# Tethered sewer inspection crawler with a raising camera

**Who and why**
- A rental firm hires pipe cameras to drain crews by the day. Units come back scraped, dropped and flooded, and must go out again next morning.
- It needs a remotely driven crawler that carries a zoom camera through sewers. 150 a year.

**In the pipe**
- Works in pipes of 250 to 1200 mm bore.
- Lens on the pipe's axis from 300 to 600 mm bore, adjusted from the surface; full change within 20 s; height kept with the power off.
- Camera sees the whole wall, once round within 12 s.
- 15 m/min, against 60 N of tether drag in a wet pipe.
- Clears 25 mm of debris on a flat floor.

**Handling**
- At most 20 kg, and 550 mm long with the camera lowered, without the tether plug.
- Hangs on a line down a manhole.
- Camera head changes without tools.
- Turning the camera by force must not break its drive.

**Environment**
- Sewage, grit and jet washing. IP68 at 10 m of water.

**Must fit**
- Existing reels: 150 m of 9 mm tether with six cores (supply, data pair, video pair); 48 V, 170 W; 12 mm six-pin plug with a 3 mm key and an M18 x 1 collar.
- Existing extra lamp: 1.5 kg, raised with the camera; 14 mm pilot, 10 mm two-way socket, two M2.5 screws 21 mm apart and 7 mm behind the pilot's centre.

**Cost**
- Works cost up to €6,500; tooling up to €15,000 in all.

**Maker**
- A builder of inspection equipment with machining, sheet metal, welding and electronics assembly, and regular suppliers for castings, mouldings, printed parts, gears, springs, heat treatment and coatings.

# The design

**Standing in a round pipe**

The smallest pipe sets the width and the largest centred one sets the lift. I choose wheels over tracks: a track carries grit into its running gear and wants tensioning, while a wheel comes off with one M5 screw. Four 120 mm wheels, 220 mm over their faces, leave about 15 mm a side at axle height in a 250 mm pipe. With the belly 28 mm under the axles there are 32 mm below it on a flat floor; 100 mm wheels would leave 22 mm and miss the 25 mm.

Working out where the tyres touch, the lens must stand 111 mm above the wheels' base in a 300 mm pipe and 284 mm in a 600 mm pipe. I design for 98 to 300 mm.

I budget 18 kg, or 19.5 kg with the lamp. Tether drag of 60 N needs a friction of 60 / 177 = 0.34 with every wheel driven. With only two driven it would need about twice that, too much for wet rubber. So all four are driven, and the crawler steers by skidding. On a flat floor, at a friction of 0.7, the tyres slip at 0.7 x 191 / 2 x 0.06 = 4.0 N m a side. I rate each side at 4.5 N m, so that the tyres give way first there; in a small pipe they wedge and grip harder.

**Two motors, four wheels**

A motor per wheel needs four gearmotors and four bridges, which the cost aim doesn't favour. I use one 26 mm, 24 V gearmotor a side. At 101 mm long, two can't lie across the body, so they lie lengthwise side by side, and each turns its rear axle through a 15:30 bevel pair. 120 rpm and 3.5 N m become 60 rpm and 7 N m peak. Each bevel pinion has two bearings of its own, so the gearbox passes only torque.

Spur gears carry the drive forward. Five gears a side on 63 mm centres would do, but they'd be 66 mm over the tips in a 53 mm body. Nine of module 1.5 and 21 teeth fit, in a greased pocket under each side cover. The middle axles are driven too and come out bare. At 126 mm pitch they can take a third pair of wheels, with 6 mm between tyres. That costs two more axles and seals.

The wheel's middle is 49 mm outside the outer axle bearing, and the two bearings are only 14 mm apart. The whole weight on one wheel loads the inner bearing with 191 x 49 / 14 = 670 N, against a static rating of about 1 kN. On a rear axle, peak torque through the bevel gears can add 436 x 23 / 14 = 720 N. Both at once exceed the rating, so these axles need a stronger inner bearing, or a wider spacing, before release.

**Raising the lens and keeping it there**

Two pairs of 245 mm arms form a parallelogram, so the camera stays level. Folded is the hard case. Carrier, head and lamp, about 2.8 kg, and the arms' own weight need 7.7 N m at the pivots. A motor on the pivot would need a large reducer and a brake. Instead a nut on an M12 x 1.5 screw pushes the rear arms through two 120 mm links. Folded, the link's line passes 38.6 mm from the pivot, so the nut must push about 190 N; I rate it at 320 N. That takes roughly 0.4 N m at the screw from a 22 mm motor of 1 N m. At 250 rpm the nut covers its 100 mm in 16 s, and so fine a thread doesn't run back. Bending in each rear arm, 4 mm thick and some 22 mm deep at the push pin, is under 10 MPa.

The screw lies over a recess in the deck, and the folded carrier drops into a pocket in the nose. Without the pocket it would land on the body 7 mm early.

**A head that survives being grabbed**

A fork rolls endlessly on a hollow shaft with an eight-way slip ring, and the camera tilts 90 degrees each way in it. A fixed wide-angle camera would be simpler, but it can't look squarely into a side connection. Both axes use the same 12 mm gearmotor of 0.25 N m. Roll at 24:56 gives 0.58 N m before losses, and tilt at 24:54 gives 0.56. A 0.35 kg camera 10 mm off balance needs only 0.03 N m, so the rest is for seal drag and dirt. Each driven gear is clamped by a disc spring and is meant to slip at 0.8 to 1 N m, before a forced camera strips its teeth.

The head comes off with a fluted ring nut turned by hand. Its coupling seals on the spigot's diameter, so the seal doesn't depend on how hard the nut is turned.

**Keeping water out**

Body, carrier and head are three gas rooms filled to 1 bar over, each with a valve and a pressure sensor. O-rings close the joints. Ten shaft seals with two lips back to back, rated at 5 bar either way, run on stainless 420 hardened to 50 HRC, because grit soon grooves a soft shaft.

**Made without moulds**

€15,000 of tooling rules out die-casting a 330 mm body and its covers. At 150 a year I mill them from 6061 and anodise them. This asks for open pockets with cutter-sized corners: the bay is 45 mm deep with 6.5 mm radii. Stainless would resist knocks better, but the body's 630 cm³ would gain 3.3 kg and take the 18 kg budget past 20 kg. Shafts, hubs and bezel are turned stainless. Arms and links are laser-cut stainless with reamed holes. The nut, the pivot screws and the head's three hobbed gears are brass, and the wheels' spur gears are hobbed from C45. Only the tyre has a mould, and it is cured on its hub. Both fork cheeks use the same arm and cover, one set turned over.

Motors, bevel gears, bearings, seals, slip ring, zoom camera, lasers and connectors are bought. A converter that takes 18 to 75 V makes 24 V in the body, so it can stand some voltage loss along the tether. The 5 mm lift cable leaves the deck through a gland, runs between the rear arms and enters the carrier's rear cover. From there the wires pass the slip ring, the head connector and a hollow trunnion.

**Assembly and service**

The drive axles go in from the sides first, while the bay is open, then the motors with their pinion block as one unit. The plain axles slide in from the sides with both bearings on, and the side covers shut them in. Boards and tail follow, then the deck with the lift drive, the rear arms, the carrier, the front arms, the head and the wheels. With the deck off, the drive unit lifts out again, so the belly needs no hatch. Whether repairs fit in one night is to be timed.

**Check against the brief**

- **Pipes:** 250 mm is met for size, but the tyres run there on their outer edges, at 51 mm radius, and will wear. The tether plug and the cable's bend have 62 mm above the socket; that is to be tested with the reels' plug, and if it's too little the socket must lean back. In 1200 mm the crawler drives, but the lens sits about 290 mm under the axis; the light there is to be tested.
- **Lens on axis, 300 to 600 mm:** met; it reaches from about 285 to 630 mm.
- **Lift:** 16 s of 20, met. Holding without power follows from the thread's lead of only 2.5 degrees; to be tested under vibration.
- **Once round:** 9 s of 12, at 40 degrees/s, met.
- **Speed:** 19 m/min in the smallest pipe, 22.6 on the flat, against 15; met.
- **Tether drag:** the motors suffice, with 60 x 0.06 / 2 = 1.8 N m a side of 4.5; grip on slime is to be tested.
- **Debris:** 32 mm under the belly and 30 mm under the hubs' spacers, against 25, met.
- **Mass and length:** 18 kg budgeted, to be weighed; 497 mm of 550 folded, met.
- **Lowering:** side lugs and eye bolts are there. Nose down, the crawler hangs on the tail's two upright eyes. M4 shanks would bend there at about 96 x 9 / 3.04 = 280 MPa, too little margin above someone in the manhole. So these two are M8, on tail wings 96 mm wide, with their rings fore and aft; they bend at about 96 x 19 / 26.5 = 69 MPa. This is to be load-tested.
- **Head change without tools:** no tool is needed, but the nut sits in a 10 mm gap; grip with wet gloves is to be tested. Forced turning: not shown. Slip at 1 N m puts 1 x 24 / 54 = 0.44 N m on a 0.25 N m gearmotor; its maker must allow that, or the springs must be softer.
- **IP68 at 10 m, and jet washing:** to be tested, as are drops and grit on the open lead screw.
- **Supply:** at rated torque the wheels take 2 x 4.5 x 6.3 = 57 W. If half the motors' power is lost on the way and the rest of the crawler needs 40 W, that makes about 155 W at the crawler. The tether's own loss comes on top; it must be worked out from the cores' resistance, which the buyer has yet to give, and then tested. All peaks together would draw 24 x 9.9 = 238 W. The main board therefore caps the sum of all currents below 170 / 24 = 7.1 A, less what the tether and the converter lose; the same test sets the figure. As the wheel motors and the 12 V rail alone can draw 2 x 3.5 + 1.1 = 8.1 A, hard driving is then slower, with or without the lift.
- **Plug and lamp:** both have the nominal sizes (12 mm insert, 3 mm keyway, M18 x 1; 14 mm seat, 10 mm socket, M2.5 at 21 and 7 mm), but keyway and seat still need play. The lift carries the 1.5 kg; the lamp's two M2.5 screws are to be tested under knocks.
- **Cost:** not costed; quotes are needed against the €6,500 and, for the mould, the €15,000. Two drive motors, repeated parts and a single mould serve it.

Besides the rear axles' inner bearings, three weak spots remain. The spur gears are unhardened: the rated 4.5 N m on one front wheel gives about 820 MPa on the flanks, against some 560 allowed. Ordinary towing stays near 370, but skid turns don't, so the gears must be hardened. The rear arms have 0.2 mm of end play against about 0.3 mm of tolerance scatter, so the play must be widened or some sets will bind. And the arms' square edges will show knocks until they're rounded.

design.py (build123d, millimetres) builds the pieces and their assembly, and ends with product, the parts list, where each made piece names the folder of its shop programs. Its other words: bodies: what moves as one, the first standing still; joins: how the copies of a body hold; joints: a tree, each at 0 in the pose drawn; stops: copies that meet at the end of a range; loops: pins that close a linkage; couples: gears, screws, belts and cables; rolls: how it runs on the floor; cables: drawn only; order: each copy with the way it comes from, and how far; show: about six seconds of the product at work; along: threaded on before the wire is fixed; yearly: how many are made in a year; spec: the ratings, loads, sizes and flows of such a product; drives: what moves each axis; tools: tool points with their payload. Part 1 of 5:

FILE: design.py
"""Tethered sewer inspection crawler: six driven axles, a screw-driven parallelogram lift and a roll-and-tilt camera head.

The robot faces -y and its left side is +x. Each unit has an origin of its own:
chassis on the middle axles, lift drive on the screw's axis, tail under the socket, carrier on the roll axis, head where roll and tilt cross.
"""

import math
from functools import cache
from typing import NamedTuple

from build123d import *


UP, DOWN, LEFT, RIGHT, FRONT, REAR = (0, 0, 1), (0, 0, -1), (1, 0, 0), (-1, 0, 0), (0, -1, 0), (0, 1, 0)
SIDES = (1, -1)  # left, right
LEAD_IN, BREAK = 0.4, 0.3
FINE_PITCH, RELIEF_W, RELIEF_DEPTH = 1, 2, 0.3  # of the socket cap and the ring nut
SLIP = 0.05  # a spigot is so much smaller, a side, than its pocket
TIGHT, PUSH, GLUED = 0.02, 0.02, 0.03  # on the diameter: the interference of pins, keys and outer rings, and the play of a sliding and of a glued seat

# Standard parts
PITCH = {1.6: 0.35, 2: 0.4, 2.5: 0.45, 3: 0.5, 4: 0.7, 5: 0.8, 6: 1, 8: 1.25, 12: 1.75}
CLEARANCE = {1.6: 1.8, 2: 2.2, 2.5: 2.9, 3: 3.4, 4: 4.5, 5: 5.5, 8: 9}
CAP_HEAD = {1.6: (3, 1.5), 2: (3.8, 1.5), 2.5: (4.5, 2), 3: (5.5, 2.5), 4: (7, 3), 5: (8.5, 4)}  # ISO 4762: head, key
GROOVE = {1: (1.5, 0.78), 1.5: (2, 1.15)}  # width and depth of the groove for each O-ring cord
BEARING = {"6800": (10, 19, 5), "6900": (10, 22, 6), "6801": (12, 21, 5), "6901": (12, 24, 6), "6802": (15, 24, 5), "688": (8, 16, 5), "6700": (10, 15, 3)}
CIRCLIP = {8: (7.6, 0.8, 1.5, 3.2, 2.4, 1.8, 1.2), 10: (9.6, 1, 1.8, 3.3, 3, 2.4, 1.5), 12: (11.5, 1, 1.8, 3.3, 3.4, 3.3, 1.7)}  # DIN 471: groove, thickness, back, lug's height and width, gap, holes
CLIP_PLAY = 0.1  # its groove is so much wider
SEAL_PRESS = 0.2  # ISO 6194-1: a shaft seal's rubber-covered case is so much larger than its bore
KEY_W, KEY_SEAT, KEYWAY, KEY_CORNER = 4, 2.5, 7.8, 1.1  # DIN 6885 B, square-ended, on a 12 mm shaft
GLAND_D, GLAND_PITCH, GLAND_THREAD, GLAND_H = 12, 1.5, 5, 17
VALVE_D, VALVE_THREAD, VALVE_FLUTES = 5, 5, 12
EYE_D, EYE_SHANK = 4, 14
TAIL_EYE_D, TAIL_EYE_SHANK, TAIL_EYE_NUT = 8, 20, (13, 6.8)  # the crawler hangs nose down on these two
PLUNGER_D, PLUNGER_L, PLUNGER_BALL = 4, 9, 2.5
RELIEF_BORE, SOLDER_TAIL = 8.4, 2  # behind a 10 mm connector insert: wider than its contacts, whose tails stand out so far

# Wheels
WIDTH, WHEEL_R, AXLE_PITCH = 220, 60, 126
AXLES_Y = (-AXLE_PITCH, 0, AXLE_PITCH)
REAR_AXLES, PLAIN_AXLES = (AXLE_PITCH,), (0, -AXLE_PITCH)
TYRE_W, RIBS, RIB_H = 33, 48, 1.7
TREAD = [(WHEEL_R, 0), (WHEEL_R, 19), (57.5, 25.5), (51, TYRE_W)]  # radius, from the inner face
WHEEL_X = WIDTH / 2 - TYRE_W
HUB_D, SPACER_D, SPACER_L, HUB_BLEND, DISC_D, DISC_T = 81, 59, 23, 5, 43, 3
HUB_CORE, HUB_RECESS_D, DISC_BOSS_D, DISC_BOSS_L = 27, 37, 16, 6

# Body
NOSE_Y, TAIL_Y, BODY_BOTTOM, BODY_TOP, BODY_HALF, EDGE = -150, 180, -28, 25, 43.5, 2
NOSE_POCKET_W, NOSE_POCKET_L, NOSE_FLOOR, CORNER_R = 50, 48, 8, 5.5
BAY_HALF, BAY_FRONT, BAY_REAR, BAY_FLOOR, BAY_R = 27, -88, 171, -20, 6.5
COVER_X, BOSS_D, BOSS_X, BOSS_EDGE = 52, 35, 56.5, 3
SIDE_SCREWS_Y, SIDE_SCREWS_Z = (-143, -107, -64, -21, 21, 64, 112, 148, 173), (20.5, -23)
LUG_T, LUG_PEG = 4, (-72, 38.5)
LUG_OUTLINE = [(-78, 4), (-50, 4), (-50, 28), (-69, 43.5), (-78, 43.5)]
LUG_SCREWS = [(-71, 11), (-57, 11)]

# Wheel drive
AXLE_D, AXLE_END, COLLAR_D, AXLE_FLOAT = 12, 66, 15.5, 0.25  # the outer bearing floats in the cover
INNER_BEARING_X, GEAR_POCKET_X, SPIGOT_X, OUTER_BEARING_X, AXLE_SEAL_X, AXLE_SEAL_W = 28, 33, 40, 41.5, 49, 7
COVER_CORD_X, COVER_LEAD_IN, COVER_LEAD_ANGLE, COVER_STRETCH = -1.9, 1.1, 30, 1.03  # the O-ring on the cover's spigot
GEAR_MODULE, GEAR_TEETH, GEAR_W, GEAR_L, GEAR_POCKET_R = 1.5, 21, 6, 7.3, 17.6
GEAR_STEP, GEAR_X = GEAR_MODULE * GEAR_TEETH, GEAR_POCKET_X + 0.5
IDLERS_Y = [k * GEAR_STEP for k in (3, 2, 1, -1, -2, -3)]
IDLER_PIN_D, IDLER_PIN_L, IDLER_BEARING_D = 6, 16, 10  # needle bearing HK0606
WHEEL_KEY, GEAR_KEY, BEVEL_KEY = (57.8, 8), (34.1, 6), (14.5, 12)  # inner end and length
BEVEL_X, DRIVE_AXLE_X, BEVEL_MODULE, BEVEL_PINION, BEVEL_WHEEL, BEVEL_FACE = 12, 9.5, 1.25, 15, 30, 6
MOTOR_D, MOTOR_L, MOTOR_X, MOTOR_Y, MOTOR_PILOT, MOTOR_PCD, MOTOR_SHAFT = 26, 101, 13.5, 86, 13, 20, (6, 5.5, 16)
BRACKET_T, BRACKET_BOTTOM, PINION_BLOCK_L, PINION_BLOCK_TOP, PINION_WEB = 4.5, -17, 15, 13.5, 2
PINION_FOOT_HALF, PINION_FOOT_L, PINION_FOOT_T, PINION_STOP, SUPPLY_WAY = 9, 22, 7.5, (4, 10), (5, 3.5)
PINION_BLOCK_Y = MOTOR_Y + BRACKET_T
PINION_Y = PINION_BLOCK_Y + PINION_BLOCK_L  # the pinions' shoulders

# Electrics in the bay
BRICK_Y, BRICK = -53, (36.8, 57.9, 12.7)  # a quarter brick
BOARD_Y, BOARD_W, BOARD_L, BOARD_T, STANDOFF_H = -54, 52, 64, 1.6, 18
BOARD_HOLES = [(x, y) for x in (-22, 22) for y in (-28, 28)]
PLUGS = {"left motor": (12, 26.5), "right motor": (-12, 26.5), "supply": (0, 26.5), "lift cable": (0.5, 5), "lift motor": (22.5, -10.5),
         "tether": (-12, -28), "inclinometer": (0, -28), "limits": (12, -28)}  # on the main board
LIMIT_PLUG_PITCH = 1.5  # JST ZH, six ways
DRIVERS_Y, HEAT_BRIDGE_W, HEAT_BRIDGE_T, HEAT_BRIDGE_LEG, HEAT_PAD = 14, 12, 4, 7.6, (36, 1)  # under the wheel motors' drivers
INCLINOMETER_Y, INCLINOMETER = 161, (30, 14, 9)

# Deck
DECK_FRONT, DECK_HALF, DECK_TOP, DECK_EDGE, DECK_R = -101, 41.5, 35, 1.5, 4
DECK_BELLY = 22
RECESS_HALF, RECESS_FRONT, RECESS_REAR, RECESS_FLOOR = 17, -74, 156.5, 26
DECK_SCREWS_AT = [(s * 36.5, y) for s in SIDES for y in (-92, -40, 12, 54, 105, 168)] + [(0, -96)]
DECK_EYE_X, DECK_EYE_Z = 29.5, 30
DECK_GLAND_Y, DECK_VALVE_X, DECK_WAY_D = 165.5, -19, 9

# Tail
SOCKET_Y, WING_TOP, WING_T, WING_EYE = 203, 42, 10, (37, 4)
WING = [(7, -18), (24, -6.5), (48, -6.5), (48, 14), (14, 20)]  # the deck's eyes pass before it as the deck is lowered
FOOT_HALF, FOOT_REAR, FOOT_BOTTOM, TAIL_WAY_Z, TAIL_WAY_D = 16, 12, -46, -32, 11
SOCKET_FLANGE_D, SOCKET_FLANGE_T, SOCKET_CONE, SOCKET_NECK_D, SOCKET_PCD = 35, 7, (20.5, 3), 16, 27
SOCKET_THREAD, SOCKET_H, SOCKET_BORE, INSERT_D, INSERT_L = 18, 29, 8, 12, 14
SOCKET_RELIEF, SOCKET_TAIL = (10.5, 6), 4  # room for the pins' solder cups, and their length
SOCKET_KEY_W, SOCKET_KEY_R, GASKET_T, GASKET_SQUEEZE = 3, 7, 1.5, 0.25
CAP_D, CAP_Z, CAP_H, CAP_SKIRT, CAP_FLUTES = 26, 15, 22, 4.5, 24

# Lift drive
HOUSING_Y, SCREW_Z, SCREW_D, SCREW_PITCH = 79, 42.5, 12, 1.5
HOUSING_HALF, HOUSING_L, HOUSING_TOP, HOUSING_BOTTOM = 16, 70, 27.5, RECESS_FLOOR - SCREW_Z
HOUSING_EDGE, HOUSING_TOP_SCREW = 0.5, (12, 9)
BLOCK_L, BLOCK_TOP, BLOCK_EDGE, BLOCK_SCREW = 19, 12.5, 1, (12.5, -6)
HOUSING_WALL, HOUSING_BORE, LID_T, LIFT_WAY_Y, LIFT_WAY, TROUGH = 5, 22.6, 3, 62.5, (15, 5.5), (13, 6)
LIFT_MOTOR_D, LIFT_MOTOR_L, LIFT_PILOT, LIFT_PCD, LIFT_SHAFT = 22, 63, 8, 14, (4, 3.5, 13)
LIFT_SEAL, BLOCK_WEB, THRUST_Y, THRUST_W, SHIM_T, SCREW_END = (10, 16, 4), 1.5, -8, 5, 0.5, -0.5
SCREW_BLOCK_L, SCREW_BLOCK_W, SCREW_BLOCK_FOOT, SCREW_BLOCK_BOSS, SCREW_BLOCK_H, SCREW_BLOCK_EDGE, JOURNAL_D = 12, 29, 3.5, 11, 12.5, 2, 6
STOP_RING_D = 19
NUT_HALF, NUT_REAR, NUT_TOP, NUT_EDGE, NUT_PIN_D, NUT_PIN_DROP, NUT_PIN_HEAD = 10.9, 10, 10.5, 0.8, 6, 7.5, (9, 1.2)
NUT_PIN_SEAT = (5, 5)

# Lift linkage; (y, z) from the lift drive's origin, and (along, across) on an arm or link
ARM_L, ARM_T, LIFT_ANGLE, LINK_L = 245, 4, 55.5, 120
FRONT_PIVOT, REAR_PIVOT = (25, 7.5), (56, 23.5)
PIVOT_D, BUSH_D, FLANGE_T, PIVOT_HEAD_D, PIVOT_HEAD_T, PIVOT_PLAY = 8, 9, 0.5, 13, 3, 0.1
FRONT_PIVOT_X, REAR_PIVOT_X, LINK_X = 29, 21.5, 11.5  # the faces that the pivot screws seat on, and the links' inner faces
FRONT_ARM_X, REAR_ARM_X = FRONT_PIVOT_X + FLANGE_T + PIVOT_PLAY, REAR_PIVOT_X + FLANGE_T + PIVOT_PLAY
PIVOT_THREAD, PIVOT_THREAD_L = 6, 7
ARM_END_R, FRONT_ARM_KNEE = 7.5, (213, 7)
REAR_ARM_OUTLINE = [(0, -7.5), (29, -6), (33, -3.5), (188, 0), (ARM_L, -7.5), (ARM_L, 7.5), (205, 13.5), (171, 19), (167, 23), (-3, 17.5), (-7.5, 0)]
CROSS_PIN, CROSS_PIN_END_D, ROD_D = (83, 10.5), 6, 7
CROSS_RODS, GUIDE_SCREWS = [(4, 12), (163, 17)], [(145, 17.5), (153, 17.5)]
GUIDE_L, GUIDE_T, GUIDE_RISE, GUIDE_THROAT, LIFT_CABLE_D = 15, 8, 7.7, 4, 5
SLEEVE_D, SLEEVES = 11, [((13, 5.7), (48, 5.7)), ((119, 14.8), (136, 22))]  # the ends of the lift cable's two sealed joints
LINK_END_R, LINK_KNEE = 8, (29.5, 11.7)
LINK_OUTLINE = [(0, -8), (8, -8), (26, -3), (50, -7.5), (LINK_L, -8), (LINK_L, 8), (29, 19.5), (-3.5, 7)]
PIVOT_BRACKET = [(10.5, -1), (39, -1), (39, -7.3), (64, -7.3), (64, REAR_PIVOT[1]), (50.6, 29.4), (33, 13.5), (10.5, 13.5)]
BRACKET_BOSS, BRACKET_SCREWS_AT = (10.5, 33, -1, 13.5), [(15.5, 8.5), (41, 11.5), (58, 10.5)]

# Carrier
CARRIER_HALF, CARRIER_L, CARRIER_STEP_Y, CARRIER_BOTTOM, CARRIER_STEP_Z, CARRIER_TOP = REAR_PIVOT_X, 60, 47, -20.5, 8.5, 33.5
CARRIER_PIVOT, PLATE_T, PLATE_EDGE = (15, 11.5), 7, 0.8
PLATE_SCREWS_AT = [(s * x, z) for s in SIDES for x, z in ((14, 26.5), (17, -16.5))]
PORT_Y, PORT_CAP_D, PORT_CAP_H, PORT_SCREW = 14, 33, 7.5, (10.5, 7)
REAR_BLOCK_W, REAR_BLOCK_L, REAR_BLOCK_T, DOME_W, DOME_H, REAR_BLOCK_SCREW = 41, 27, 8, 19, 17, (17, 10)
REAR_BLOCK_Y = CARRIER_L - REAR_BLOCK_L / 2
PORT_D, PORT_DEPTH, PORT_SOCKET_L, PORT_SOCKET_SUNK, PORT_CONTACTS = 14, 1.5, 4, 0.3, 5  # the extra lamp's pilot and socket
REAR_CAMERA_D, REAR_CAMERA_L, REAR_CAMERA_Z, SONDE_D, SONDE_L, DOME_ROOM = 7, 12.5, 4.8, 6, 19, (13, 19.4, 15)
CAMERA_PAD, CAMERA_PAD_Y = (8, 6, 2), 52.5  # the rear camera presses into this soft pad, which leads its heat into the carrier's roof
CAVITY_R, CAVITY_RISE, CAVITY_L, PLATE_SPIGOT = 15, 12, 44, 3
PLUG_ROOM_Z, PLUG_ROOM_R, LEAD_HATCH, LEAD_HATCH_Y, CARRIER_GLAND_Z, CARRIER_VALVE = 10, 3.2, (20, 11), 38, 21, (-8, 2)
REAR_OPENING_TOP, REAR_OPENING_Y, REAR_COVER_T, REAR_COVER_INSET, REAR_COVER_SPIGOT, REAR_COVER_SCREW = 29, 51, 3, 0.5, 3.5, (18.2, 5)

# Head drives and coupling
FINE_MODULE, ROLL_TEETH, ROLL_PINION, TILT_TEETH, TILT_IDLER, TILT_PINION = 0.5, 56, 24, 54, 64, 24
SMALL_MOTOR_D, SMALL_MOTOR_L, SMALL_PILOT, SMALL_PCD, SMALL_SHAFT = 12, 38, 5, 9.5, (3, 2.5, 8.5)
ROLL_MOTOR_Z, ROLL_MOTOR_Y = FINE_MODULE * (ROLL_TEETH + ROLL_PINION) / 2, 12.5
ROLL_SEAL, ROLL_BORE, ROLL_END, ROLL_GEAR_Y, ROLL_GEAR_W, ROLL_GEAR_HUB, ROLL_REAR_Y = (17, 24, 4), 6, 22, 3.5, 3, 0.4, 13.5
ROLL_SPRING, ROLL_SQUEEZE = (12.2, 25, 0.9, 1.6), 0.45  # DIN 2093 B 25: inside, outside, thickness, free height; 770 N as fitted
TILT_SPRING, TILT_SQUEEZE = (8.2, 16, 0.9, 1.25), 0.27  # DIN 2093 A 16; 800 N as fitted, where the clutch plate gives a little too
FRAME_Y, FRAME_BARREL_Y, FRAME_REAR, FRAME_BARREL_D, FRAME_LEG, SHELF_Z, SHELF_RELIEF = 8, 20.5, 30, 27.4, (11, 15), 11.1, (22, 0.3)
CARRIER_BOARD_Y, CARRIER_BOARD_FRONT, CARRIER_BOARD_WAIST, CARRIER_BOARD_TAIL, CARRIER_BOARD_SCREW = 21, (28.6, 19.5), (22, 4), (26.8, 7.5), (10.5, 4)
CARRIER_PLUGS = {"slip ring": (-10.7, 12.3), "pan motor": (10.7, 12.3), "lift cable": (7.4, 27.6), "rear block": (-3, 27.6), "lamp port": (-10.4, 27.6)}  # on the carrier board
SLIP_RING_D, SLIP_RING_Y, SLIP_RING_L, SLIP_RING_PCD = 12.5, 22.5, 15.5, 17.6
COUPLING_Y, COUPLING_THREAD, COUPLING_FLANGE_D, COUPLING_NECK_D = -11.5, 36, 34.5, 29
# The spigot's flat turns the head the right way 4.8 mm from home; the ring nut catches at 4.5, and the contacts meet at 2.9.
# The O-ring seals on the spigot's round root, so the nut need only be finger-tight: 0.4 N m, and 0.2 N m over its detent.
COUPLING_SPIGOT, COUPLING_SPIGOT_L, COUPLING_ROOT_L, COUPLING_CORD_Y, CONTACTS_MATE = (15, 13.8), 8, 3, COUPLING_Y - 1.5, 2.9  # diameter, and across the flat
COUPLING_AIR = 0.8  # before the spigot, for the air that the O-ring shuts in
RING_NUT_D, RING_NUT_GAP, RING_NUT_FLUTES, RING_NUT_FLUTE = 47, 0.3, 8, (10, 2.3)  # its lobes stand out past the front plate
DETENT_R, DETENTS, DETENT_D = 19.7, 24, 2
NECK_L, NECK_PILOT_D, NECK_PILOT_L, NECK_NOSE, NECK_CORD_Z, NECK_SCREW = 5.5, 19, 5.6, (13, 1.5), -2.2, (13, 3.5)
CONNECTOR, CONNECTOR_L, LEAD_ROOM_L = (10, 9.3), 7, 15  # on each side of the coupling the spare leads lie in a bore so deep

# Fork
FORK_HALF, FORK_R, FORK_REAR, FORK_ARM_T, CHEEK_X, CHEEK_EDGE = 24, 25, 60.5, 4, 35, 5.5
FORK_GAP, FORK_HORN_Y = 0.8, 31
CHEEK_DISC_D, CHEEK_DISC_T, CHEEK_DISC_PINS = 32, 2, 20
VALVE_POCKET_Y, VALVE_POCKET_D, VALVE_POCKET_DEPTH, HEAD_VALVE = 46.5, 24, 3.5, (4, 50)
CHEEK_SCREWS = {"nose": [(-14, 14), (-14, -14)], "middle": [(12.5, 14), (12.5, -14)], "edge": [(38, 20.5), (38, -20.5), (57, 21.5), (57, -21.5)], "rear": [(57, 4)]}
IDLER_Y = FINE_MODULE * (TILT_TEETH + TILT_IDLER) / 2
TILT_MOTOR_ANGLE, TILT_MOTOR_REACH = -30, FINE_MODULE * (TILT_IDLER + TILT_PINION) / 2
TILT_MOTOR = (IDLER_Y + TILT_MOTOR_REACH * math.cos(math.radians(TILT_MOTOR_ANGLE)), TILT_MOTOR_REACH * math.sin(math.radians(TILT_MOTOR_ANGLE)))
FORK_X = FORK_HALF + FORK_ARM_T
TILT_SEAL, TILT_GEAR_X, TILT_GEAR_W, GEAR_CASE_X, DISC_SPIGOT_D, DISC_SPIGOT_X = (10, 14, 3), 30.2, 2.6, 33.2, 24, 33.5
TILT_BEARING_X = FORK_HALF + TILT_SEAL[2]
CLUTCH_PLATE_D, CLUTCH_PLATE_T, CLUTCH_HEAD, CLUTCH_ROOM, TILT_WASHER = 20, 0.8, (10, 1), (18, 34), (13.2, 20, 0.4)
POST_D, TRUNNION_SEAT_D, TRUNNION_GEAR, FORK_BORE_D, FORK_BOARD_D, FORK_BOARD_TAB, SMALL_BOARD_T = 5, 12, (8, 7.2), 13, 32.6, 11, 1
TILT_MAGNET, MAGNET, MAGNET_SUNK = (20, 8.5), (4, 2), 0.6  # in the camera's right wall; it faces the fork board's Hall switch when the camera looks ahead

# Camera
CAMERA_W, CAMERA_H, CAMERA_CORNER, CAMERA_FRONT, CAMERA_BACK_R, CAMERA_EDGE = 47, 56, 10, -36.5, 38, 1.5
BEZEL_D, BEZEL_BORE, BEZEL_PROUD, BEZEL_NOTCHES = 35.5, 26, 1.5, 6
LAMP_ANGLE, LAMP_R, LAMP_INNER_R, LAMP_DEPTH, WINDOW_T, LED_SPAN = 53, 22.2, 19.7, 2.9, 3, 8.8
WINDOW_PIN, WINDOW_PIN_Z, WINDOW_CORD_D, WINDOW_CORD_INSET = (2, 4), 22.5, 35.7, 1.5
CAMERA_SPLIT, CAMERA_ROOM, CAMERA_FLOOR, BACK_FLOOR, BACK_SPIGOT = 23.5, (38, 44, 6.5), -23.5, 30.5, 3.5
BEZEL_THREAD, BEZEL_PITCH, BEZEL_DEPTH, GLASS_D, GLASS_T = 33, 0.75, 5.5, 32, 2
RETAINER_T, RETAINER_GAP = 2.5, 0.5  # the bezel's nose stays clear of the glass's retainer, whatever the window's sheet measures (3 +- 0.25)
LAMP_WAY, FEED_THROUGH, LAMP_PIN_D, LAMP_PIN_PITCH = 3.2, (3.6, 2.7), 0.4, 1.3
LASER_RING_D, LASER_R, LASER_D, LASER_L, BARREL_D = 27, 11, 3, 7, 17
ZOOM, ZOOM_Y, TRAY_T, TRAY_W, TRAY_FRONT = (32, 45, 36), -17.5, 1, 20, -9.5
CAMERA_FACE, GLASS_Y = CAMERA_FRONT + WINDOW_T, CAMERA_FRONT + BEZEL_DEPTH + RETAINER_GAP + RETAINER_T + GLASS_T
LASER_Y = GLASS_Y + 0.3 + LASER_L  # clear of the glass


# Where the units stand

def frame(origin, z, x):
    return Plane(origin, x_dir=x, z_dir=z).location


def spot(place, x=0, y=0, z=0):
    """A point of a unit, in the robot's coordinates."""
    return (place * Pos(x, y, z)).position


def arm_frame(pivot, x=0, angle=LIFT_ANGLE):
    """X along the arm, Y across it, Z toward the right."""
    return LIFT * frame((x, *pivot), RIGHT, (0, -math.cos(math.radians(angle)), math.sin(math.radians(angle))))


def nut_y(angle):
    """Where the push links' lower pivot lies when the arms stand at this angle."""
    pin = spot(arm_frame(REAR_PIVOT, 0, angle), *CROSS_PIN)
    return pin.Y - math.sqrt(LINK_L**2 - (pin.Z - LIFT.position.Z + NUT_PIN_DROP) ** 2)


def on_axle(side, y, x, turn=0):
    """Z outward along an axle or idler."""
    return CHASSIS * frame((side * x, y, 0), (side, 0, 0), REAR) * Rot(0, 0, turn)


def along(unit, y, x=0, z=0):
    """Z toward the rear and X upward, for round pieces on a lengthwise axis."""
    return unit * frame((x, y, z), REAR, UP)


def ahead(unit, y, x=0, z=0):
    """Z toward the front and X upward."""
    return unit * frame((x, y, z), FRONT, UP)


def outward(unit, x, y=0, z=0, turn=0):
    """Z to the left and X toward the rear, for round pieces on a crosswise axis."""
    return unit * frame((x, y, z), LEFT, REAR) * Rot(0, 0, turn)


CHASSIS = Pos(0, 0, WHEEL_R)
LIFT = CHASSIS * Pos(0, HOUSING_Y, SCREW_Z)
TAIL = CHASSIS * Pos(0, SOCKET_Y, WING_TOP)
REAR_ARMS = arm_frame(REAR_PIVOT)
CARRIER = Pos(spot(arm_frame(FRONT_PIVOT), ARM_L) - Vector(0, *CARRIER_PIVOT))
HEAD = CARRIER * Pos(0, COUPLING_Y - NECK_L - FORK_REAR, 0)
CHEEKS = (HEAD, HEAD * Rot(0, 180, 0))  # the right cheek is the left one turned over
NUT = Pos(0, nut_y(LIFT_ANGLE), LIFT.position.Z)
NUT_TRAVEL = nut_y(LIFT_ANGLE) - nut_y(0)
NUT_FRONT = round(nut_y(0) - RECESS_FRONT, 1)  # folded, the nut meets the screw block
THREAD_END = round(nut_y(LIFT_ANGLE) + NUT_REAR - HOUSING_Y + 0.1, 1)
NUT_PIN = spot(NUT, z=-NUT_PIN_DROP)
LINKS = frame(NUT_PIN, LEFT, spot(REAR_ARMS, *CROSS_PIN) - NUT_PIN)
CARRIER_REAR_PIVOT = tuple(c + r - f for c, r, f in zip(CARRIER_PIVOT, REAR_PIVOT, FRONT_PIVOT))
LAMP_ANGLES = (LAMP_ANGLE, 180 - LAMP_ANGLE, 180 + LAMP_ANGLE, -LAMP_ANGLE)
LAMPS = [HEAD * frame((0, CAMERA_FACE, 0), FRONT, LEFT) * Rot(0, 0, a) * Pos(LAMP_R, 0) for a in LAMP_ANGLES]


# Holes

class Holes(NamedTuple):
    """Like holes whose mouths lie at the points `at` and face `out`. Threads are drawn at their major diameter."""

    name: str
    out: tuple
    at: list
    d: float
    depth: float
    kind: str = "drilled"  # or reamed, bored, milled, tapped
    through: bool = False
    flat: bool = False  # the floor is too thin for a drill's point
    pitch: float = 0
    thread: float = 0
    head_d: float = 0
    head_depth: float = 0
    sink: float = 0  # diameter of a countersink or lead-in

    @property
    def core(self):
        return round((self.d - self.pitch) * 20) / 20 if self.pitch else self.d


def tapped(name, d, grip, out, at, pitch=None, through=False, flat=False):
    """grip: how far the screw goes in, or the wall of a through hole."""
    pitch = pitch or PITCH[d]
    thread = grip if through else round(grip + 1.5 * pitch + 0.05, 1)
    return Holes(name, out, at, d, thread if through else round(thread + 1.5 * pitch + 0.1, 1), "tapped", through, flat, pitch, thread)


def passing(name, screw, wall, out, at, seat=0):
    """Clearance holes, counterbored to the depth `seat` for a cap screw."""
    return Holes(name, out, at, CLEARANCE[screw], wall, through=True, head_d=CAP_HEAD[screw][0] + 0.4 if seat else 0, head_depth=seat)


def sunk(name, screw, wall, out, at):
    return Holes(name, out, at, CLEARANCE[screw], wall, through=True, sink=2.24 * screw)


def seat(name, d, depth, out, at, through=False, lead_in=LEAD_IN):
    """A bearing, seal or pin seat with its lead-in."""
    return Holes(name, out, at, d, depth, "bored" if d > 10.5 else "reamed", through, sink=d + 2 * lead_in)


def drill(*groups):
    """Cuts the holes from the part that is being built."""
    for h in groups:
        rim = [(h.head_d, 0), (h.head_d, -h.head_depth), (h.d, -h.head_depth)] if h.head_d else [(h.sink, 0), (h.d, (h.d - h.sink) / 2)] if h.sink else [(h.d, 0)]
        core = [(h.d, -h.thread), (h.core, -h.thread), (h.core, -h.depth)] if h.pitch and not h.through else [(h.d, -h.depth)]
        tool = Solid.revolve(section((0, 0), *rim, *core, (0, -h.depth)).face(), 360, Axis.Z)
        with Locations(*[Plane(p, z_dir=h.out) for p in h.at]):
            add(tool, mode=Mode.SUBTRACT)


def seats(unit, *groups):
    """The place of a screw in each hole."""
    return [unit * Plane(p, z_dir=h.out).location * Pos(0, 0, -h.head_depth) for h in groups for p in h.at]


def polar(d, count, start=0):
    return [(d / 2 * math.cos(math.radians(start + 360 * k / count)), d / 2 * math.sin(math.radians(start + 360 * k / count))) for k in range(count)]


def corners(x, y):
    return [(a * x, b * y) for a in SIDES for b in SIDES]


class Track(NamedTuple):
    """A ground land of a shaft, from start to end; it is hardened under its seal, if it has one, which begins at `seal`."""

    d: float
    start: float
    end: float
    seal: float = 0
    width: float = 0


# Sketches that several pieces share

def across(y):
    """The plane at y, with X and Z as its axes; its normal points to the front."""
    return Plane.XZ.offset(-y)


def section(*points):
    """Half section of a round piece about Z, from (diameter, z) points."""
    with BuildSketch(Plane.XZ) as half:
        Polygon(*[(d / 2, z) for d, z in points], align=None)
    return half.sketch


def panel(x0, x1, y0, y1, r=0):
    with BuildSketch() as plan:
        with Locations(((x0 + x1) / 2, (y0 + y1) / 2)):
            RectangleRounded(x1 - x0, y1 - y0, r) if r else Rectangle(x1 - x0, y1 - y0)
    return plan.sketch


def disc(d, x=0, y=0):
    with BuildSketch() as plan:
        with Locations((x, y)):
            Circle(d / 2)
    return plan.sketch


def outline(points, r=0):
    """A polygon, its corners rounded to r."""
    turning = sum(a[0] * b[1] - b[0] * a[1] for a, b in zip(points, points[1:] + points[:1]))
    with BuildSketch() as plan:
        Polygon(*(points if turning > 0 else points[::-1]), align=None)
        if r:
            fillet(plan.vertices(), r)
    return plan.sketch


def blended(plan, r):
    """The same outline with its inside corners rounded to r."""
    face = plan.face()
    corners_in = [v for v in face.vertices() if sum(face.is_inside(Vector(v) + Vector(x, y)) for x, y in polar(0.2, 72, 2)) > 37]
    return face.fillet_2d(r, corners_in)


def grown(plan, by):
    return Face(plan.face().outer_wire().offset_2d(by))


def groove(line, cord):
    """The groove for an O-ring whose cord lies along the outline of `line`."""
    return Face(grown(line, GROOVE[cord][0] / 2).outer_wire(), [grown(line, -GROOVE[cord][0] / 2).outer_wire()])


def spigot_groove(wall, cord):
    """The groove for an O-ring round a spigot that slips into `wall`."""
    return Face(wall.face().outer_wire(), [grown(wall, -GROOVE[cord][1]).outer_wire()])


def round_groove(d, middle, cord):
    """The (diameter, z) points, rising in z, of the same groove in a round spigot for a bore d."""
    width, depth = GROOVE[cord]
    return [(d - SLIP, middle - width / 2), (d - 2 * depth, middle - width / 2), (d - 2 * depth, middle + width / 2), (d - SLIP, middle + width / 2)]


def flatted(d, over_flat, by=0):
    """A D-shaft's section, its flat toward +X; both sizes are larger by `by`."""
    with BuildSketch() as plan:
        Circle((d + by) / 2)
        with Locations((over_flat + by, 0)):
            Rectangle(d + by, d + by, mode=Mode.SUBTRACT)
    return plan.sketch


def clip_groove(d, face, way):
    """The (diameter, z) points, rising in z, of the groove for a circlip that bears on a face at `face` and lies on its side `way`."""
    root, t = CIRCLIP[d][:2]
    low, high = sorted((face, face + way * (t + CLIP_PLAY)))
    return [(d, low), (root, low), (root, high), (d, high)]


def flank(module, teeth, backlash):
    """Three (radius, half angle) points of a 20 degree involute flank, from its foot to its tip."""
    pitch_r, pressure = module * teeth / 2, math.radians(20)
    base_r, involute = pitch_r * math.cos(pressure), lambda a: math.tan(a) - a
    foot, tip = max(base_r, pitch_r - 1.25 * module), pitch_r + module
    half = (math.pi * module / 2 - backlash) / (2 * pitch_r) + involute(pressure)
    return [(r, half - involute(math.acos(base_r / r))) for r in (foot, 0.6 * foot + 0.4 * tip, tip)]


def tooth(module, teeth, backlash):
    """One tooth on +X, reaching a little under its root circle."""
    points = flank(module, teeth, backlash)
    root = (module * (teeth / 2 - 1.5), points[0][1])
    upper = [(r * math.cos(a), r * math.sin(a)) for r, a in (root, *points)]
    lower = [(x, -y) for x, y in upper]
    with BuildSketch() as plan:
        with BuildLine():
            Polyline(upper[1], upper[0], lower[0], lower[1])
            ThreePointArc(lower[1:])
            ThreePointArc(lower[3], (points[2][0], 0), upper[3])
            ThreePointArc(upper[:0:-1])
        make_face()
    return plan.sketch


def backlash(module):
    return 0.08 * module


def spur(module, teeth):
    one = tooth(module, teeth, backlash(module))
    with BuildSketch() as plan:
        Circle(module * (teeth / 2 - 1.25))
        with PolarLocations(0, teeth):
            add(one)
    return plan.sketch


def meshing(phase, teeth, toward, mate_teeth):
    """The angle of a tooth of the gear that lies `toward` from a gear with a tooth at `phase`."""
    return toward + 180 - (phase - toward) * teeth / mate_teeth + 180 / mate_teeth


# Chassis

def side_outline():
    with BuildSketch() as plan:
        add(panel(NOSE_Y, TAIL_Y, BODY_BOTTOM, BODY_TOP))
        chamfer(plan.vertices(), EDGE)
    return plan.sketch


def gear_pocket(by=0):
    with BuildSketch() as plan:
        SlotCenterToCenter(2 * AXLE_PITCH, 2 * (GEAR_POCKET_R + by))
    return plan.sketch


def bay(by=0):
    return panel(-BAY_HALF - by, BAY_HALF + by, BAY_FRONT - by, BAY_REAR + by, BAY_R + by)


def nose_pocket():
    return panel(-NOSE_POCKET_W / 2, NOSE_POCKET_W / 2, NOSE_Y - 20, NOSE_Y + NOSE_POCKET_L, CORNER_R)


def cover_lead_in():
    return gear_pocket(COVER_LEAD_IN * math.tan(math.radians(COVER_LEAD_ANGLE)))


BRICK_SCREWS_AT = corners(13.1, 23.6)
TAIL_SCREWS_AT = [(x, TAIL_WAY_Z + z) for x, z in corners(10.8, 9)]
INCLINOMETER_SCREWS_AT = [(-11, 0), (11, 0)]
HEAT_BRIDGE_Y, HEAT_BRIDGE_SCREW_X = BOARD_Y + DRIVERS_Y, 22.7
PINION_FOOT_SCREWS_AT = [(s * 5.5, PINION_Y + y) for s in SIDES for y in (11, 18)]
PINION_STOP_AT = (5.5, PINION_Y + PINION_FOOT_L + PINION_STOP[0] / 2)  # the block's foot is pushed against this pin, which sets the bevel gears' mesh


def body_side_holes(side):
    out, wall = (side, 0, 0), GEAR_POCKET_X - BAY_HALF
    return [
        tapped("side cover screws", 3, 4.6, out, [(side * BODY_HALF, y, z) for y in SIDE_SCREWS_Y for z in SIDE_SCREWS_Z]),
        seat("6801 press seat", BEARING["6801"][1] - TIGHT, BEARING["6801"][2], out, [(side * GEAR_POCKET_X, y, 0) for y in REAR_AXLES]),
        seat("6801 sliding seats", BEARING["6801"][1] + PUSH, BEARING["6801"][2], out, [(side * GEAR_POCKET_X, y, 0) for y in PLAIN_AXLES]),
        Holes("axle ways", out, [(side * INNER_BEARING_X, y, 0) for y in AXLES_Y], 18, 1.2, "milled"),
        seat("idler pins", IDLER_PIN_D - TIGHT, wall, out, [(side * GEAR_POCKET_X, y, 0) for y in IDLERS_Y], lead_in=BREAK),
    ]


BODY_HOLES = [
    tapped("deck screws", 3, 4.7, UP, [(x, y, BODY_TOP) for x, y in DECK_SCREWS_AT], flat=True),
    *body_side_holes(1),
    *body_side_holes(-1),
]
BAY_FLOOR_HOLES = [
    tapped("converter screws", 3, 4.5, UP, [(x, BRICK_Y + y, BAY_FLOOR) for x, y in BRICK_SCREWS_AT]),
    tapped("board standoffs", 3, 4.5, UP, [(x, BOARD_Y + y, BAY_FLOOR) for x, y in BOARD_HOLES]),
    tapped("inclinometer screws", 3, 4.5, UP, [(x, INCLINOMETER_Y + y, BAY_FLOOR) for x, y in INCLINOMETER_SCREWS_AT]),
    tapped("heat bridge screws", 3, 4.5, UP, [(s * HEAT_BRIDGE_SCREW_X, HEAT_BRIDGE_Y, BAY_FLOOR) for s in SIDES]),
    tapped("pinion block screws", 3, 4.5, UP, [(x, y, BAY_FLOOR) for x, y in PINION_FOOT_SCREWS_AT]),
    Holes("pinion block's stop", UP, [(*PINION_STOP_AT, BAY_FLOOR)], PINION_STOP[0] - TIGHT, 5, "reamed"),
]
BODY_TAIL_HOLES = [
    tapped("tail screws", 4, 5, REAR, [(x, TAIL_Y, WING_TOP + z) for x, z in TAIL_SCREWS_AT], flat=True),
    Holes("tether way", REAR, [(0, TAIL_Y, WING_TOP + TAIL_WAY_Z)], TAIL_WAY_D, TAIL_Y - BAY_REAR, through=True),
]


def make_body():
    with BuildPart() as body:
        extrude(Plane.YZ * side_outline(), amount=BODY_HALF, both=True)
        extrude(Plane.XY.offset(BODY_TOP) * nose_pocket(), amount=NOSE_FLOOR - BODY_TOP, mode=Mode.SUBTRACT)
        extrude(Plane.XY.offset(BODY_TOP) * bay(), amount=BAY_FLOOR - BODY_TOP, mode=Mode.SUBTRACT)
        extrude(Plane.XY.offset(BODY_TOP) * bay(LEAD_IN), amount=-LEAD_IN, taper=45, mode=Mode.SUBTRACT)
        for side in SIDES:
            flank_plane = Plane((side * BODY_HALF, 0, 0), x_dir=REAR, z_dir=(-side, 0, 0))
            extrude(flank_plane * gear_pocket(), amount=BODY_HALF - GEAR_POCKET_X, mode=Mode.SUBTRACT)
            extrude(flank_plane * cover_lead_in(), amount=COVER_LEAD_IN, taper=COVER_LEAD_ANGLE, mode=Mode.SUBTRACT)
        drill(*BODY_HOLES, *BAY_FLOOR_HOLES, *BODY_TAIL_HOLES)
    return body.part


def cover_holes(side):
    """From the cover's joint face, on the middle axle."""
    out, back, t = (side, 0, 0), (-side, 0, 0), COVER_X - BODY_HALF
    seal_d, seal_depth = BEARING["6901"][1], BOSS_X - AXLE_SEAL_X
    inner, seat_depth = side * (SPIGOT_X - BODY_HALF), OUTER_BEARING_X + BEARING["6901"][2] + AXLE_FLOAT - SPIGOT_X
    return [
        passing("cover screws", 3, t, out, [(side * t, y, z) for y in SIDE_SCREWS_Y for z in SIDE_SCREWS_Z], seat=3.1),
        tapped("lug screws", 4, 6, out, [(side * t, y, z) for y, z in LUG_SCREWS]),
        seat("lip seals", seal_d, seal_depth, out, [(side * (BOSS_X - BODY_HALF), y, 0) for y in AXLES_Y]),
        seat("6901 seats", BEARING["6901"][1] + PUSH, seat_depth, back, [(inner, y, 0) for y in AXLES_Y]),
        Holes("axle ways", back, [(inner - back[0] * seat_depth, y, 0) for y in AXLES_Y], 20, AXLE_SEAL_X - SPIGOT_X - seat_depth, "milled", through=True),
        Holes("idler pins", back, [(inner, y, 0) for y in IDLERS_Y], IDLER_PIN_D + 2 * SLIP, 4, sink=IDLER_PIN_D + 1),
    ]


def axle_bosses():
    with BuildSketch() as plan:
        with Locations(*[(y, 0) for y in AXLES_Y]):
            Circle(BOSS_D / 2)
    return plan.sketch


def make_side_cover_left():
    width, depth = GROOVE[1.5]
    with BuildPart() as cover:
        extrude(Plane.YZ * side_outline(), amount=COVER_X - BODY_HALF)
        chamfer(cover.faces().sort_by(Axis.X)[-1].edges(), EDGE)
        extrude(Plane.YZ.offset(COVER_X - BODY_HALF) * axle_bosses(), amount=BOSS_X - COVER_X)
        chamfer(cover.edges().group_by(Axis.X)[-1], BOSS_EDGE)
        extrude(Plane.YZ * gear_pocket(-SLIP), amount=SPIGOT_X - BODY_HALF)
        chamfer(cover.edges().group_by(Axis.X)[0], BREAK)
        with BuildSketch(Plane.YZ.offset(COVER_CORD_X)):
            add(gear_pocket())
            add(gear_pocket(-depth), mode=Mode.SUBTRACT)
        extrude(amount=width / 2, both=True, mode=Mode.SUBTRACT)
        drill(*cover_holes(1))
    return cover.part


def make_side_cover_right():
    return mirror(make_side_cover_left(), Plane.YZ)


LUG_HOLES = [sunk("cover screws", 4, LUG_T, UP, [(y, z, LUG_T) for y, z in LUG_SCREWS]), tapped("peg", 5, LUG_T, UP, [(*LUG_PEG, LUG_T)], through=True)]


def lug_outline():
    return outline(LUG_OUTLINE, 5)


def make_lug_left():
    with BuildPart() as lug:
        extrude(lug_outline(), amount=LUG_T)
        drill(*LUG_HOLES)
    return lug.part


def make_lug_right():
    return mirror(make_lug_left(), Plane.YZ)


# The two wheel motors hang on a plate, and each bevel pinion runs in two bearings of a block behind it; the unit lifts out under the deck
MOTOR_SCREWS_AT, BRACKET_SCREWS, BRACKET_PINS, BRACKET_PIN = polar(MOTOR_PCD, 4, 45), [(0, 9.7), (23.5, -13.5), (-23.5, -13.5)], [(10, -13.5), (-10, -13.5)], (3, 8)
MOTOR_BRACKET_HOLES = [
    passing("motor screws", 2.5, BRACKET_T, REAR, [(s * MOTOR_X + x, PINION_BLOCK_Y, z) for s in SIDES for x, z in MOTOR_SCREWS_AT], seat=2.7),
    seat("motor pilots", MOTOR_PILOT + SLIP, BRACKET_T, FRONT, [(s * MOTOR_X, MOTOR_Y, 0) for s in SIDES], through=True),
    tapped("block screws", 3, BRACKET_T, REAR, [(x, PINION_BLOCK_Y, z) for x, z in BRACKET_SCREWS], through=True),
    seat("dowels", BRACKET_PIN[0] + PUSH, BRACKET_T, REAR, [(x, PINION_BLOCK_Y, z) for x, z in BRACKET_PINS], through=True, lead_in=BREAK),
]


def motor_bracket_outline():
    return panel(-BAY_HALF + BREAK, BAY_HALF - BREAK, BRACKET_BOTTOM, PINION_BLOCK_TOP, 1)


def make_motor_bracket():
    with BuildPart() as bracket:
        extrude(across(PINION_BLOCK_Y) * motor_bracket_outline(), amount=BRACKET_T)
        drill(*MOTOR_BRACKET_HOLES)
    return bracket.part


PINION_HEAD_Y = PINION_Y - BEARING["6900"][2]
PINION_TAIL_Y = PINION_HEAD_Y - PINION_WEB - BEARING["6800"][2]
PINION_BLOCK_HOLES = [
    passing("bracket screws", 3, PINION_BLOCK_L, REAR, [(x, PINION_Y, z) for x, z in BRACKET_SCREWS]),
    seat("6900 seats", BEARING["6900"][1] - TIGHT, BEARING["6900"][2], REAR, [(s * MOTOR_X, PINION_Y, 0) for s in SIDES]),
    seat("6800 seats", BEARING["6800"][1] - TIGHT, PINION_HEAD_Y - PINION_WEB - PINION_BLOCK_Y, FRONT, [(s * MOTOR_X, PINION_BLOCK_Y, 0) for s in SIDES]),
    Holes("pinion ways", FRONT, [(s * MOTOR_X, PINION_HEAD_Y - PINION_WEB, 0) for s in SIDES], 17, PINION_WEB, "milled", through=True),
    seat("dowels", BRACKET_PIN[0] - TIGHT, BRACKET_PIN[1] / 2, FRONT, [(x, PINION_BLOCK_Y, z) for x, z in BRACKET_PINS], lead_in=BREAK),
]
PINION_FOOT_HOLES = passing("floor screws", 3, PINION_FOOT_T, DOWN, [(x, y, BAY_FLOOR) for x, y in PINION_FOOT_SCREWS_AT])


def pinion_block_outline():
    return panel(-BAY_HALF + SLIP, BAY_HALF - SLIP, BAY_FLOOR, PINION_BLOCK_TOP, 1)


def pinion_foot():
    return panel(-PINION_FOOT_HALF, PINION_FOOT_HALF, BAY_FLOOR, BAY_FLOOR + PINION_FOOT_T)

def make_pinion_block():
    with BuildPart() as block:
        extrude(across(PINION_Y) * pinion_block_outline(), amount=PINION_BLOCK_L)
        extrude(across(PINION_Y) * pinion_foot(), amount=-PINION_FOOT_L)
        extrude(across(PINION_BLOCK_Y) * panel(-SUPPLY_WAY[0] / 2, SUPPLY_WAY[0] / 2, BAY_FLOOR, BAY_FLOOR + SUPPLY_WAY[1]), amount=-PINION_BLOCK_L - PINION_FOOT_L, mode=Mode.SUBTRACT)
        drill(*PINION_BLOCK_HOLES, PINION_FOOT_HOLES)
    return block.part


# The heat bridge straddles the converter and takes the drivers' heat from under the main board to the body
HEAT_BRIDGE_H, HEAT_BRIDGE_HALF = STANDOFF_H - HEAT_PAD[1], HEAT_BRIDGE_SCREW_X + HEAT_BRIDGE_LEG / 2
HEAT_BRIDGE_HOLES = passing("floor screws", 3, HEAT_BRIDGE_H, UP, [(s * HEAT_BRIDGE_SCREW_X, 0, HEAT_BRIDGE_H) for s in SIDES], seat=HEAT_BRIDGE_H - 11.5)


def heat_bridge_outline():
    return panel(-HEAT_BRIDGE_HALF, HEAT_BRIDGE_HALF, -HEAT_BRIDGE_W / 2, HEAT_BRIDGE_W / 2, 1)


def heat_bridge_gap():
    return panel(HEAT_BRIDGE_LEG - HEAT_BRIDGE_HALF, HEAT_BRIDGE_HALF - HEAT_BRIDGE_LEG, -HEAT_BRIDGE_W - 1, HEAT_BRIDGE_W + 1, 6.5)


def make_heat_bridge():
    with BuildPart() as bridge:
        extrude(heat_bridge_outline(), amount=HEAT_BRIDGE_H)
        extrude(heat_bridge_gap(), amount=HEAT_BRIDGE_H - HEAT_BRIDGE_T, mode=Mode.SUBTRACT)
        drill(HEAT_BRIDGE_HOLES)
    return bridge.part


HOUSING_FEET_AT = [(s * 8.5, y) for s in SIDES for y in (12, 53)]
SCREW_BLOCK_Y, SCREW_BLOCK_SCREWS_AT = RECESS_FRONT - SCREW_BLOCK_L / 2, [(-10.5, -1), (10.5, -1)]
DECK_GLAND_HOLE = tapped("gland", GLAND_D, GLAND_THREAD, UP, [(0, DECK_GLAND_Y, DECK_TOP)], GLAND_PITCH, flat=True)
DECK_HOLES = [
    passing("deck screws", 3, DECK_TOP - BODY_TOP, UP, [(x, y, DECK_TOP) for x, y in DECK_SCREWS_AT], seat=2.7),
    passing("lift housing screws", 3, RECESS_FLOOR - DECK_BELLY, DOWN, [(x, HOUSING_Y + y, DECK_BELLY) for x, y in HOUSING_FEET_AT]),
    tapped("screw block", 3, 4.5, UP, [(x, SCREW_BLOCK_Y + y, DECK_TOP) for x, y in SCREW_BLOCK_SCREWS_AT]),
    DECK_GLAND_HOLE,
    Holes("lift cable", UP, [(0, DECK_GLAND_Y, DECK_TOP - DECK_GLAND_HOLE.depth)], DECK_WAY_D, DECK_TOP - DECK_GLAND_HOLE.depth - DECK_BELLY, through=True),
    tapped("gas valve", VALVE_D, DECK_TOP - DECK_BELLY, UP, [(DECK_VALVE_X, DECK_GLAND_Y, DECK_TOP)], through=True),
]
DECK_EYE_HOLES = [tapped("eye bolts", EYE_D, EYE_SHANK, REAR, [(s * DECK_EYE_X, TAIL_Y, DECK_EYE_Z) for s in SIDES])]


def deck_cord():
    return bay(3.3)


def deck_outline():
    return panel(-DECK_HALF, DECK_HALF, DECK_FRONT, TAIL_Y, DECK_R)


def deck_belly():
    return bay(-2 * SLIP)


def deck_recess():
    return panel(-RECESS_HALF, RECESS_HALF, RECESS_FRONT, RECESS_REAR, CORNER_R)


def lift_way(y=0):
    """The lift motor's plug passes this slot."""
    with BuildSketch() as plan:
        with Locations((0, y + LIFT_WAY_Y)):
            SlotOverall(*LIFT_WAY)
    return plan.sketch


def make_deck():
    with BuildPart() as deck:
        extrude(Plane.XY.offset(BODY_TOP) * deck_outline(), amount=DECK_TOP - BODY_TOP)
        chamfer(deck.edges().group_by(Axis.Z)[-1], DECK_EDGE)
        extrude(Plane.XY.offset(BODY_TOP) * deck_belly(), amount=DECK_BELLY - BODY_TOP)
        chamfer(deck.edges().group_by(Axis.Z)[0], LEAD_IN)
        extrude(Plane.XY.offset(BODY_TOP) * groove(deck_cord(), 1.5), amount=GROOVE[1.5][1], dir=UP, mode=Mode.SUBTRACT)
        extrude(Plane.XY.offset(DECK_TOP) * deck_recess(), amount=RECESS_FLOOR - DECK_TOP, mode=Mode.SUBTRACT)
        extrude(Plane.XY.offset(DECK_BELLY) * lift_way(HOUSING_Y), amount=RECESS_FLOOR - DECK_BELLY, mode=Mode.SUBTRACT)
        drill(*DECK_HOLES, *DECK_EYE_HOLES)
    return deck.part


# Axles, gears and wheels; Z runs outward from the body's middle plane on the axles

AXLE_SCREW = [tapped("wheel screw", 5, 6.2, UP, [(0, 0, AXLE_END)])]
AXLE_TRACK = Track(AXLE_D, OUTER_BEARING_X, AXLE_END - 0.8, AXLE_SEAL_X, AXLE_SEAL_W)


def axle_outer_end():
    r, collar = AXLE_D, GEAR_POCKET_X + GEAR_L
    return [(r, collar), (COLLAR_D, collar), (COLLAR_D, OUTER_BEARING_X), (r, AXLE_TRACK.start), (r, AXLE_TRACK.end), (r - 1, AXLE_END), (0, AXLE_END)]


KEY_FLOOR = Plane.YZ.offset(AXLE_D / 2 - KEY_SEAT)


def key_seats(*keys):
    """Each reaches past its key by its corners' radius, or runs out at the axle's end."""
    half = (KEY_W - TIGHT) / 2
    with BuildSketch() as plan:
        for start, length in keys:
            low, high = start - KEY_CORNER, start + length + KEY_CORNER
            add(panel(-half, half, low, AXLE_END + KEY_W if high >= AXLE_END else high, KEY_CORNER))
    return plan.sketch


def make_axle():
    with BuildPart() as axle:
        revolve(section((0, INNER_BEARING_X), (AXLE_D - 1, INNER_BEARING_X), (AXLE_D, INNER_BEARING_X + 0.5), *axle_outer_end()), Axis.Z)
        extrude(KEY_FLOOR * key_seats(GEAR_KEY, WHEEL_KEY), amount=COLLAR_D / 2, mode=Mode.SUBTRACT)
        drill(*AXLE_SCREW)
    return axle.part


BEVEL_CLIP = clip_groove(AXLE_D, BEVEL_X, -1)


def make_drive_axle():
    with BuildPart() as axle:
        revolve(section((0, DRIVE_AXLE_X), (AXLE_D - 1, DRIVE_AXLE_X), (AXLE_D, DRIVE_AXLE_X + 0.5), *BEVEL_CLIP, *axle_outer_end()), Axis.Z)
        extrude(KEY_FLOOR * key_seats(BEVEL_KEY, GEAR_KEY, WHEEL_KEY), amount=COLLAR_D / 2, mode=Mode.SUBTRACT)
        drill(*AXLE_SCREW)
    return axle.part


AXLE_GEAR_BORE = [Holes("axle bore", UP, [(0, 0, GEAR_L)], AXLE_D + 0.02, GEAR_L, "reamed", through=True, sink=AXLE_D + 0.8)]
IDLER_BORE = [seat("bearing seat", IDLER_BEARING_D - TIGHT, GEAR_W, UP, [(0, 0, GEAR_W)], through=True, lead_in=BREAK)]


def make_axle_gear():
    with BuildPart() as gear:
        extrude(disc(14.8), amount=GEAR_L)  # bears on the inner rings only
        extrude(Plane.XY.offset(GEAR_X - GEAR_POCKET_X) * spur(GEAR_MODULE, GEAR_TEETH), amount=GEAR_W)
        drill(*AXLE_GEAR_BORE)
        extrude(panel(0, KEYWAY, -KEY_W / 2, KEY_W / 2), amount=GEAR_L, mode=Mode.SUBTRACT)
    return gear.part


def make_idler_gear():
    with BuildPart() as gear:
        extrude(spur(GEAR_MODULE, GEAR_TEETH), amount=GEAR_W)
        drill(*IDLER_BORE)
    return gear.part


HUB_NOSE, HUB_FLOOR, HUB_STOP = TYRE_W - DISC_T, BOSS_X + 0.8 - WHEEL_X, AXLE_END - WHEEL_X
HUB_POCKET = HUB_NOSE - DISC_BOSS_L - 0.5
HUB_GROOVE = (HUB_D - 6, 10, 15)  # keys the rubber to the hub


def hub_skin():
    d, z0, z1 = HUB_GROOVE
    return [(SPACER_D - 2, -SPACER_L), (SPACER_D, 1 - SPACER_L), (SPACER_D, 0), (HUB_D, 0), (HUB_D, z0), (d, z0), (d, z1), (HUB_D, z1), (HUB_D, HUB_CORE - 2), (HUB_D - 4, HUB_CORE), (DISC_D, HUB_CORE), (DISC_D, HUB_NOSE)]


def hub_section(*inside):
    with BuildSketch(Plane.XZ) as half:
        Polygon(*[(d / 2, z) for d, z in (*hub_skin(), *inside)], align=None)
        fillet(half.vertices().sort_by_distance((SPACER_D / 2, 0))[0], HUB_BLEND)
    return half.sketch


def hub_keyway():
    with BuildSketch() as plan:
        SlotCenterPoint((4, 0), (KEYWAY, 0), KEY_W + 0.04)
    return plan.sketch


def make_hub():
    bore, pocket = AXLE_D + 0.03, HUB_POCKET
    inside = [(DISC_BOSS_D + 0.8, HUB_NOSE), (DISC_BOSS_D, HUB_NOSE - LEAD_IN), (DISC_BOSS_D, pocket), (CLEARANCE[5], pocket), (CLEARANCE[5], HUB_STOP), (bore, HUB_STOP),
              (bore, HUB_FLOOR + LEAD_IN), (bore + 0.8, HUB_FLOOR), (HUB_RECESS_D, HUB_FLOOR), (HUB_RECESS_D, -SPACER_L)]
    with BuildPart() as hub:
        revolve(hub_section(*inside), Axis.Z)
        extrude(Plane.XY.offset(HUB_FLOOR) * hub_keyway(), amount=HUB_STOP - HUB_FLOOR, mode=Mode.SUBTRACT)
    return hub.part


def tyre_skin():
    """The tyre as one lump with its ribs, before the hub's room is taken out."""
    stations = [(WHEEL_R, -0.5), *TREAD[1:-1], (TREAD[-1][0] + 1, TYRE_W + 0.2)]
    with BuildPart() as gap:
        for r, z in stations:
            with BuildSketch(Plane.XY.offset(z)):
                Polygon((r - RIB_H, -1.1), (r + 0.6, -2.6), (r + 0.6, 2.6), (r - RIB_H, 1.1), align=None)
        loft(ruled=True)
    with BuildPart() as lump:
        revolve(section((0, 0), *[(2 * r, z) for r, z in TREAD], (0, TYRE_W)), Axis.Z)
        with PolarLocations(0, RIBS):
            add(gap.part, mode=Mode.SUBTRACT)
    return lump.part


def make_tyre():
    with BuildPart() as tyre:
        add(tyre_skin())
        revolve(section((0, 0), *hub_skin()[3:], (DISC_D, TYRE_W), (0, TYRE_W)), Axis.Z, mode=Mode.SUBTRACT)
    return tyre.part


WHEEL_DISC_HOLE = [passing("wheel screw", 5, DISC_T + DISC_BOSS_L, UP, [(0, 0, DISC_T)], seat=5.2)]


def make_wheel_disc():
    boss, rim = DISC_BOSS_D - SLIP, DISC_D - 0.3
    with BuildPart() as plate:
        revolve(section((0, -DISC_BOSS_L), (boss - 1, -DISC_BOSS_L), (boss, 0.5 - DISC_BOSS_L), (boss, 0), (rim, 0), (rim, DISC_T - 0.3), (rim - 0.6, DISC_T), (0, DISC_T)), Axis.Z)
        drill(*WHEEL_DISC_HOLE)
    return plate.part


# Tail

FOOT_FRONT, SOCKET_SCREWS_AT = TAIL_Y - SOCKET_Y, polar(SOCKET_PCD, 4)
TAIL_CORD_D, SOCKET_CORD_D = 16.5, 17.5
TAIL_HOLES = [
    passing("body screws", 4, FOOT_REAR - FOOT_FRONT, REAR, [(x, FOOT_REAR, z) for x, z in TAIL_SCREWS_AT], seat=FOOT_REAR - FOOT_FRONT - 25),
    Holes("upright way", UP, [(0, 0, 0)], TAIL_WAY_D, 6 - TAIL_WAY_Z, sink=TAIL_WAY_D + 0.8),
    Holes("level way", FRONT, [(0, FOOT_FRONT, TAIL_WAY_Z)], TAIL_WAY_D - 1, -FOOT_FRONT),
    tapped("socket screws", 3, 6, UP, [(x, y, 0) for x, y in SOCKET_SCREWS_AT]),
    passing("eye bolts", TAIL_EYE_D, WING_T, UP, [(s * WING_EYE[0], WING_EYE[1], 0) for s in SIDES]),
]


def tail_wing():
    return outline(WING + [(-x, y) for x, y in WING[::-1]], 4)


def tail_foot():
    return panel(-FOOT_HALF, FOOT_HALF, FOOT_FRONT, FOOT_REAR, 1)


def make_tail_block():
    with BuildPart() as tail:
        extrude(tail_wing(), amount=-WING_T)
        extrude(Plane.XY.offset(-WING_T) * tail_foot(), amount=FOOT_BOTTOM + WING_T)
        extrude(groove(disc(SOCKET_CORD_D), 1.5), amount=GROOVE[1.5][1], dir=DOWN, mode=Mode.SUBTRACT)
        extrude(across(FOOT_FRONT) * groove(disc(TAIL_CORD_D, 0, TAIL_WAY_Z), 1.5), amount=GROOVE[1.5][1], dir=REAR, mode=Mode.SUBTRACT)
        drill(*TAIL_HOLES)
    return tail.part


SOCKET_HOLES = [passing("flange screws", 3, SOCKET_FLANGE_T, UP, [(x, y, SOCKET_FLANGE_T) for x, y in SOCKET_SCREWS_AT], seat=3)]
SOCKET_THREAD_Z, INSERT_Z = SOCKET_H - 9, SOCKET_H - INSERT_L - 3
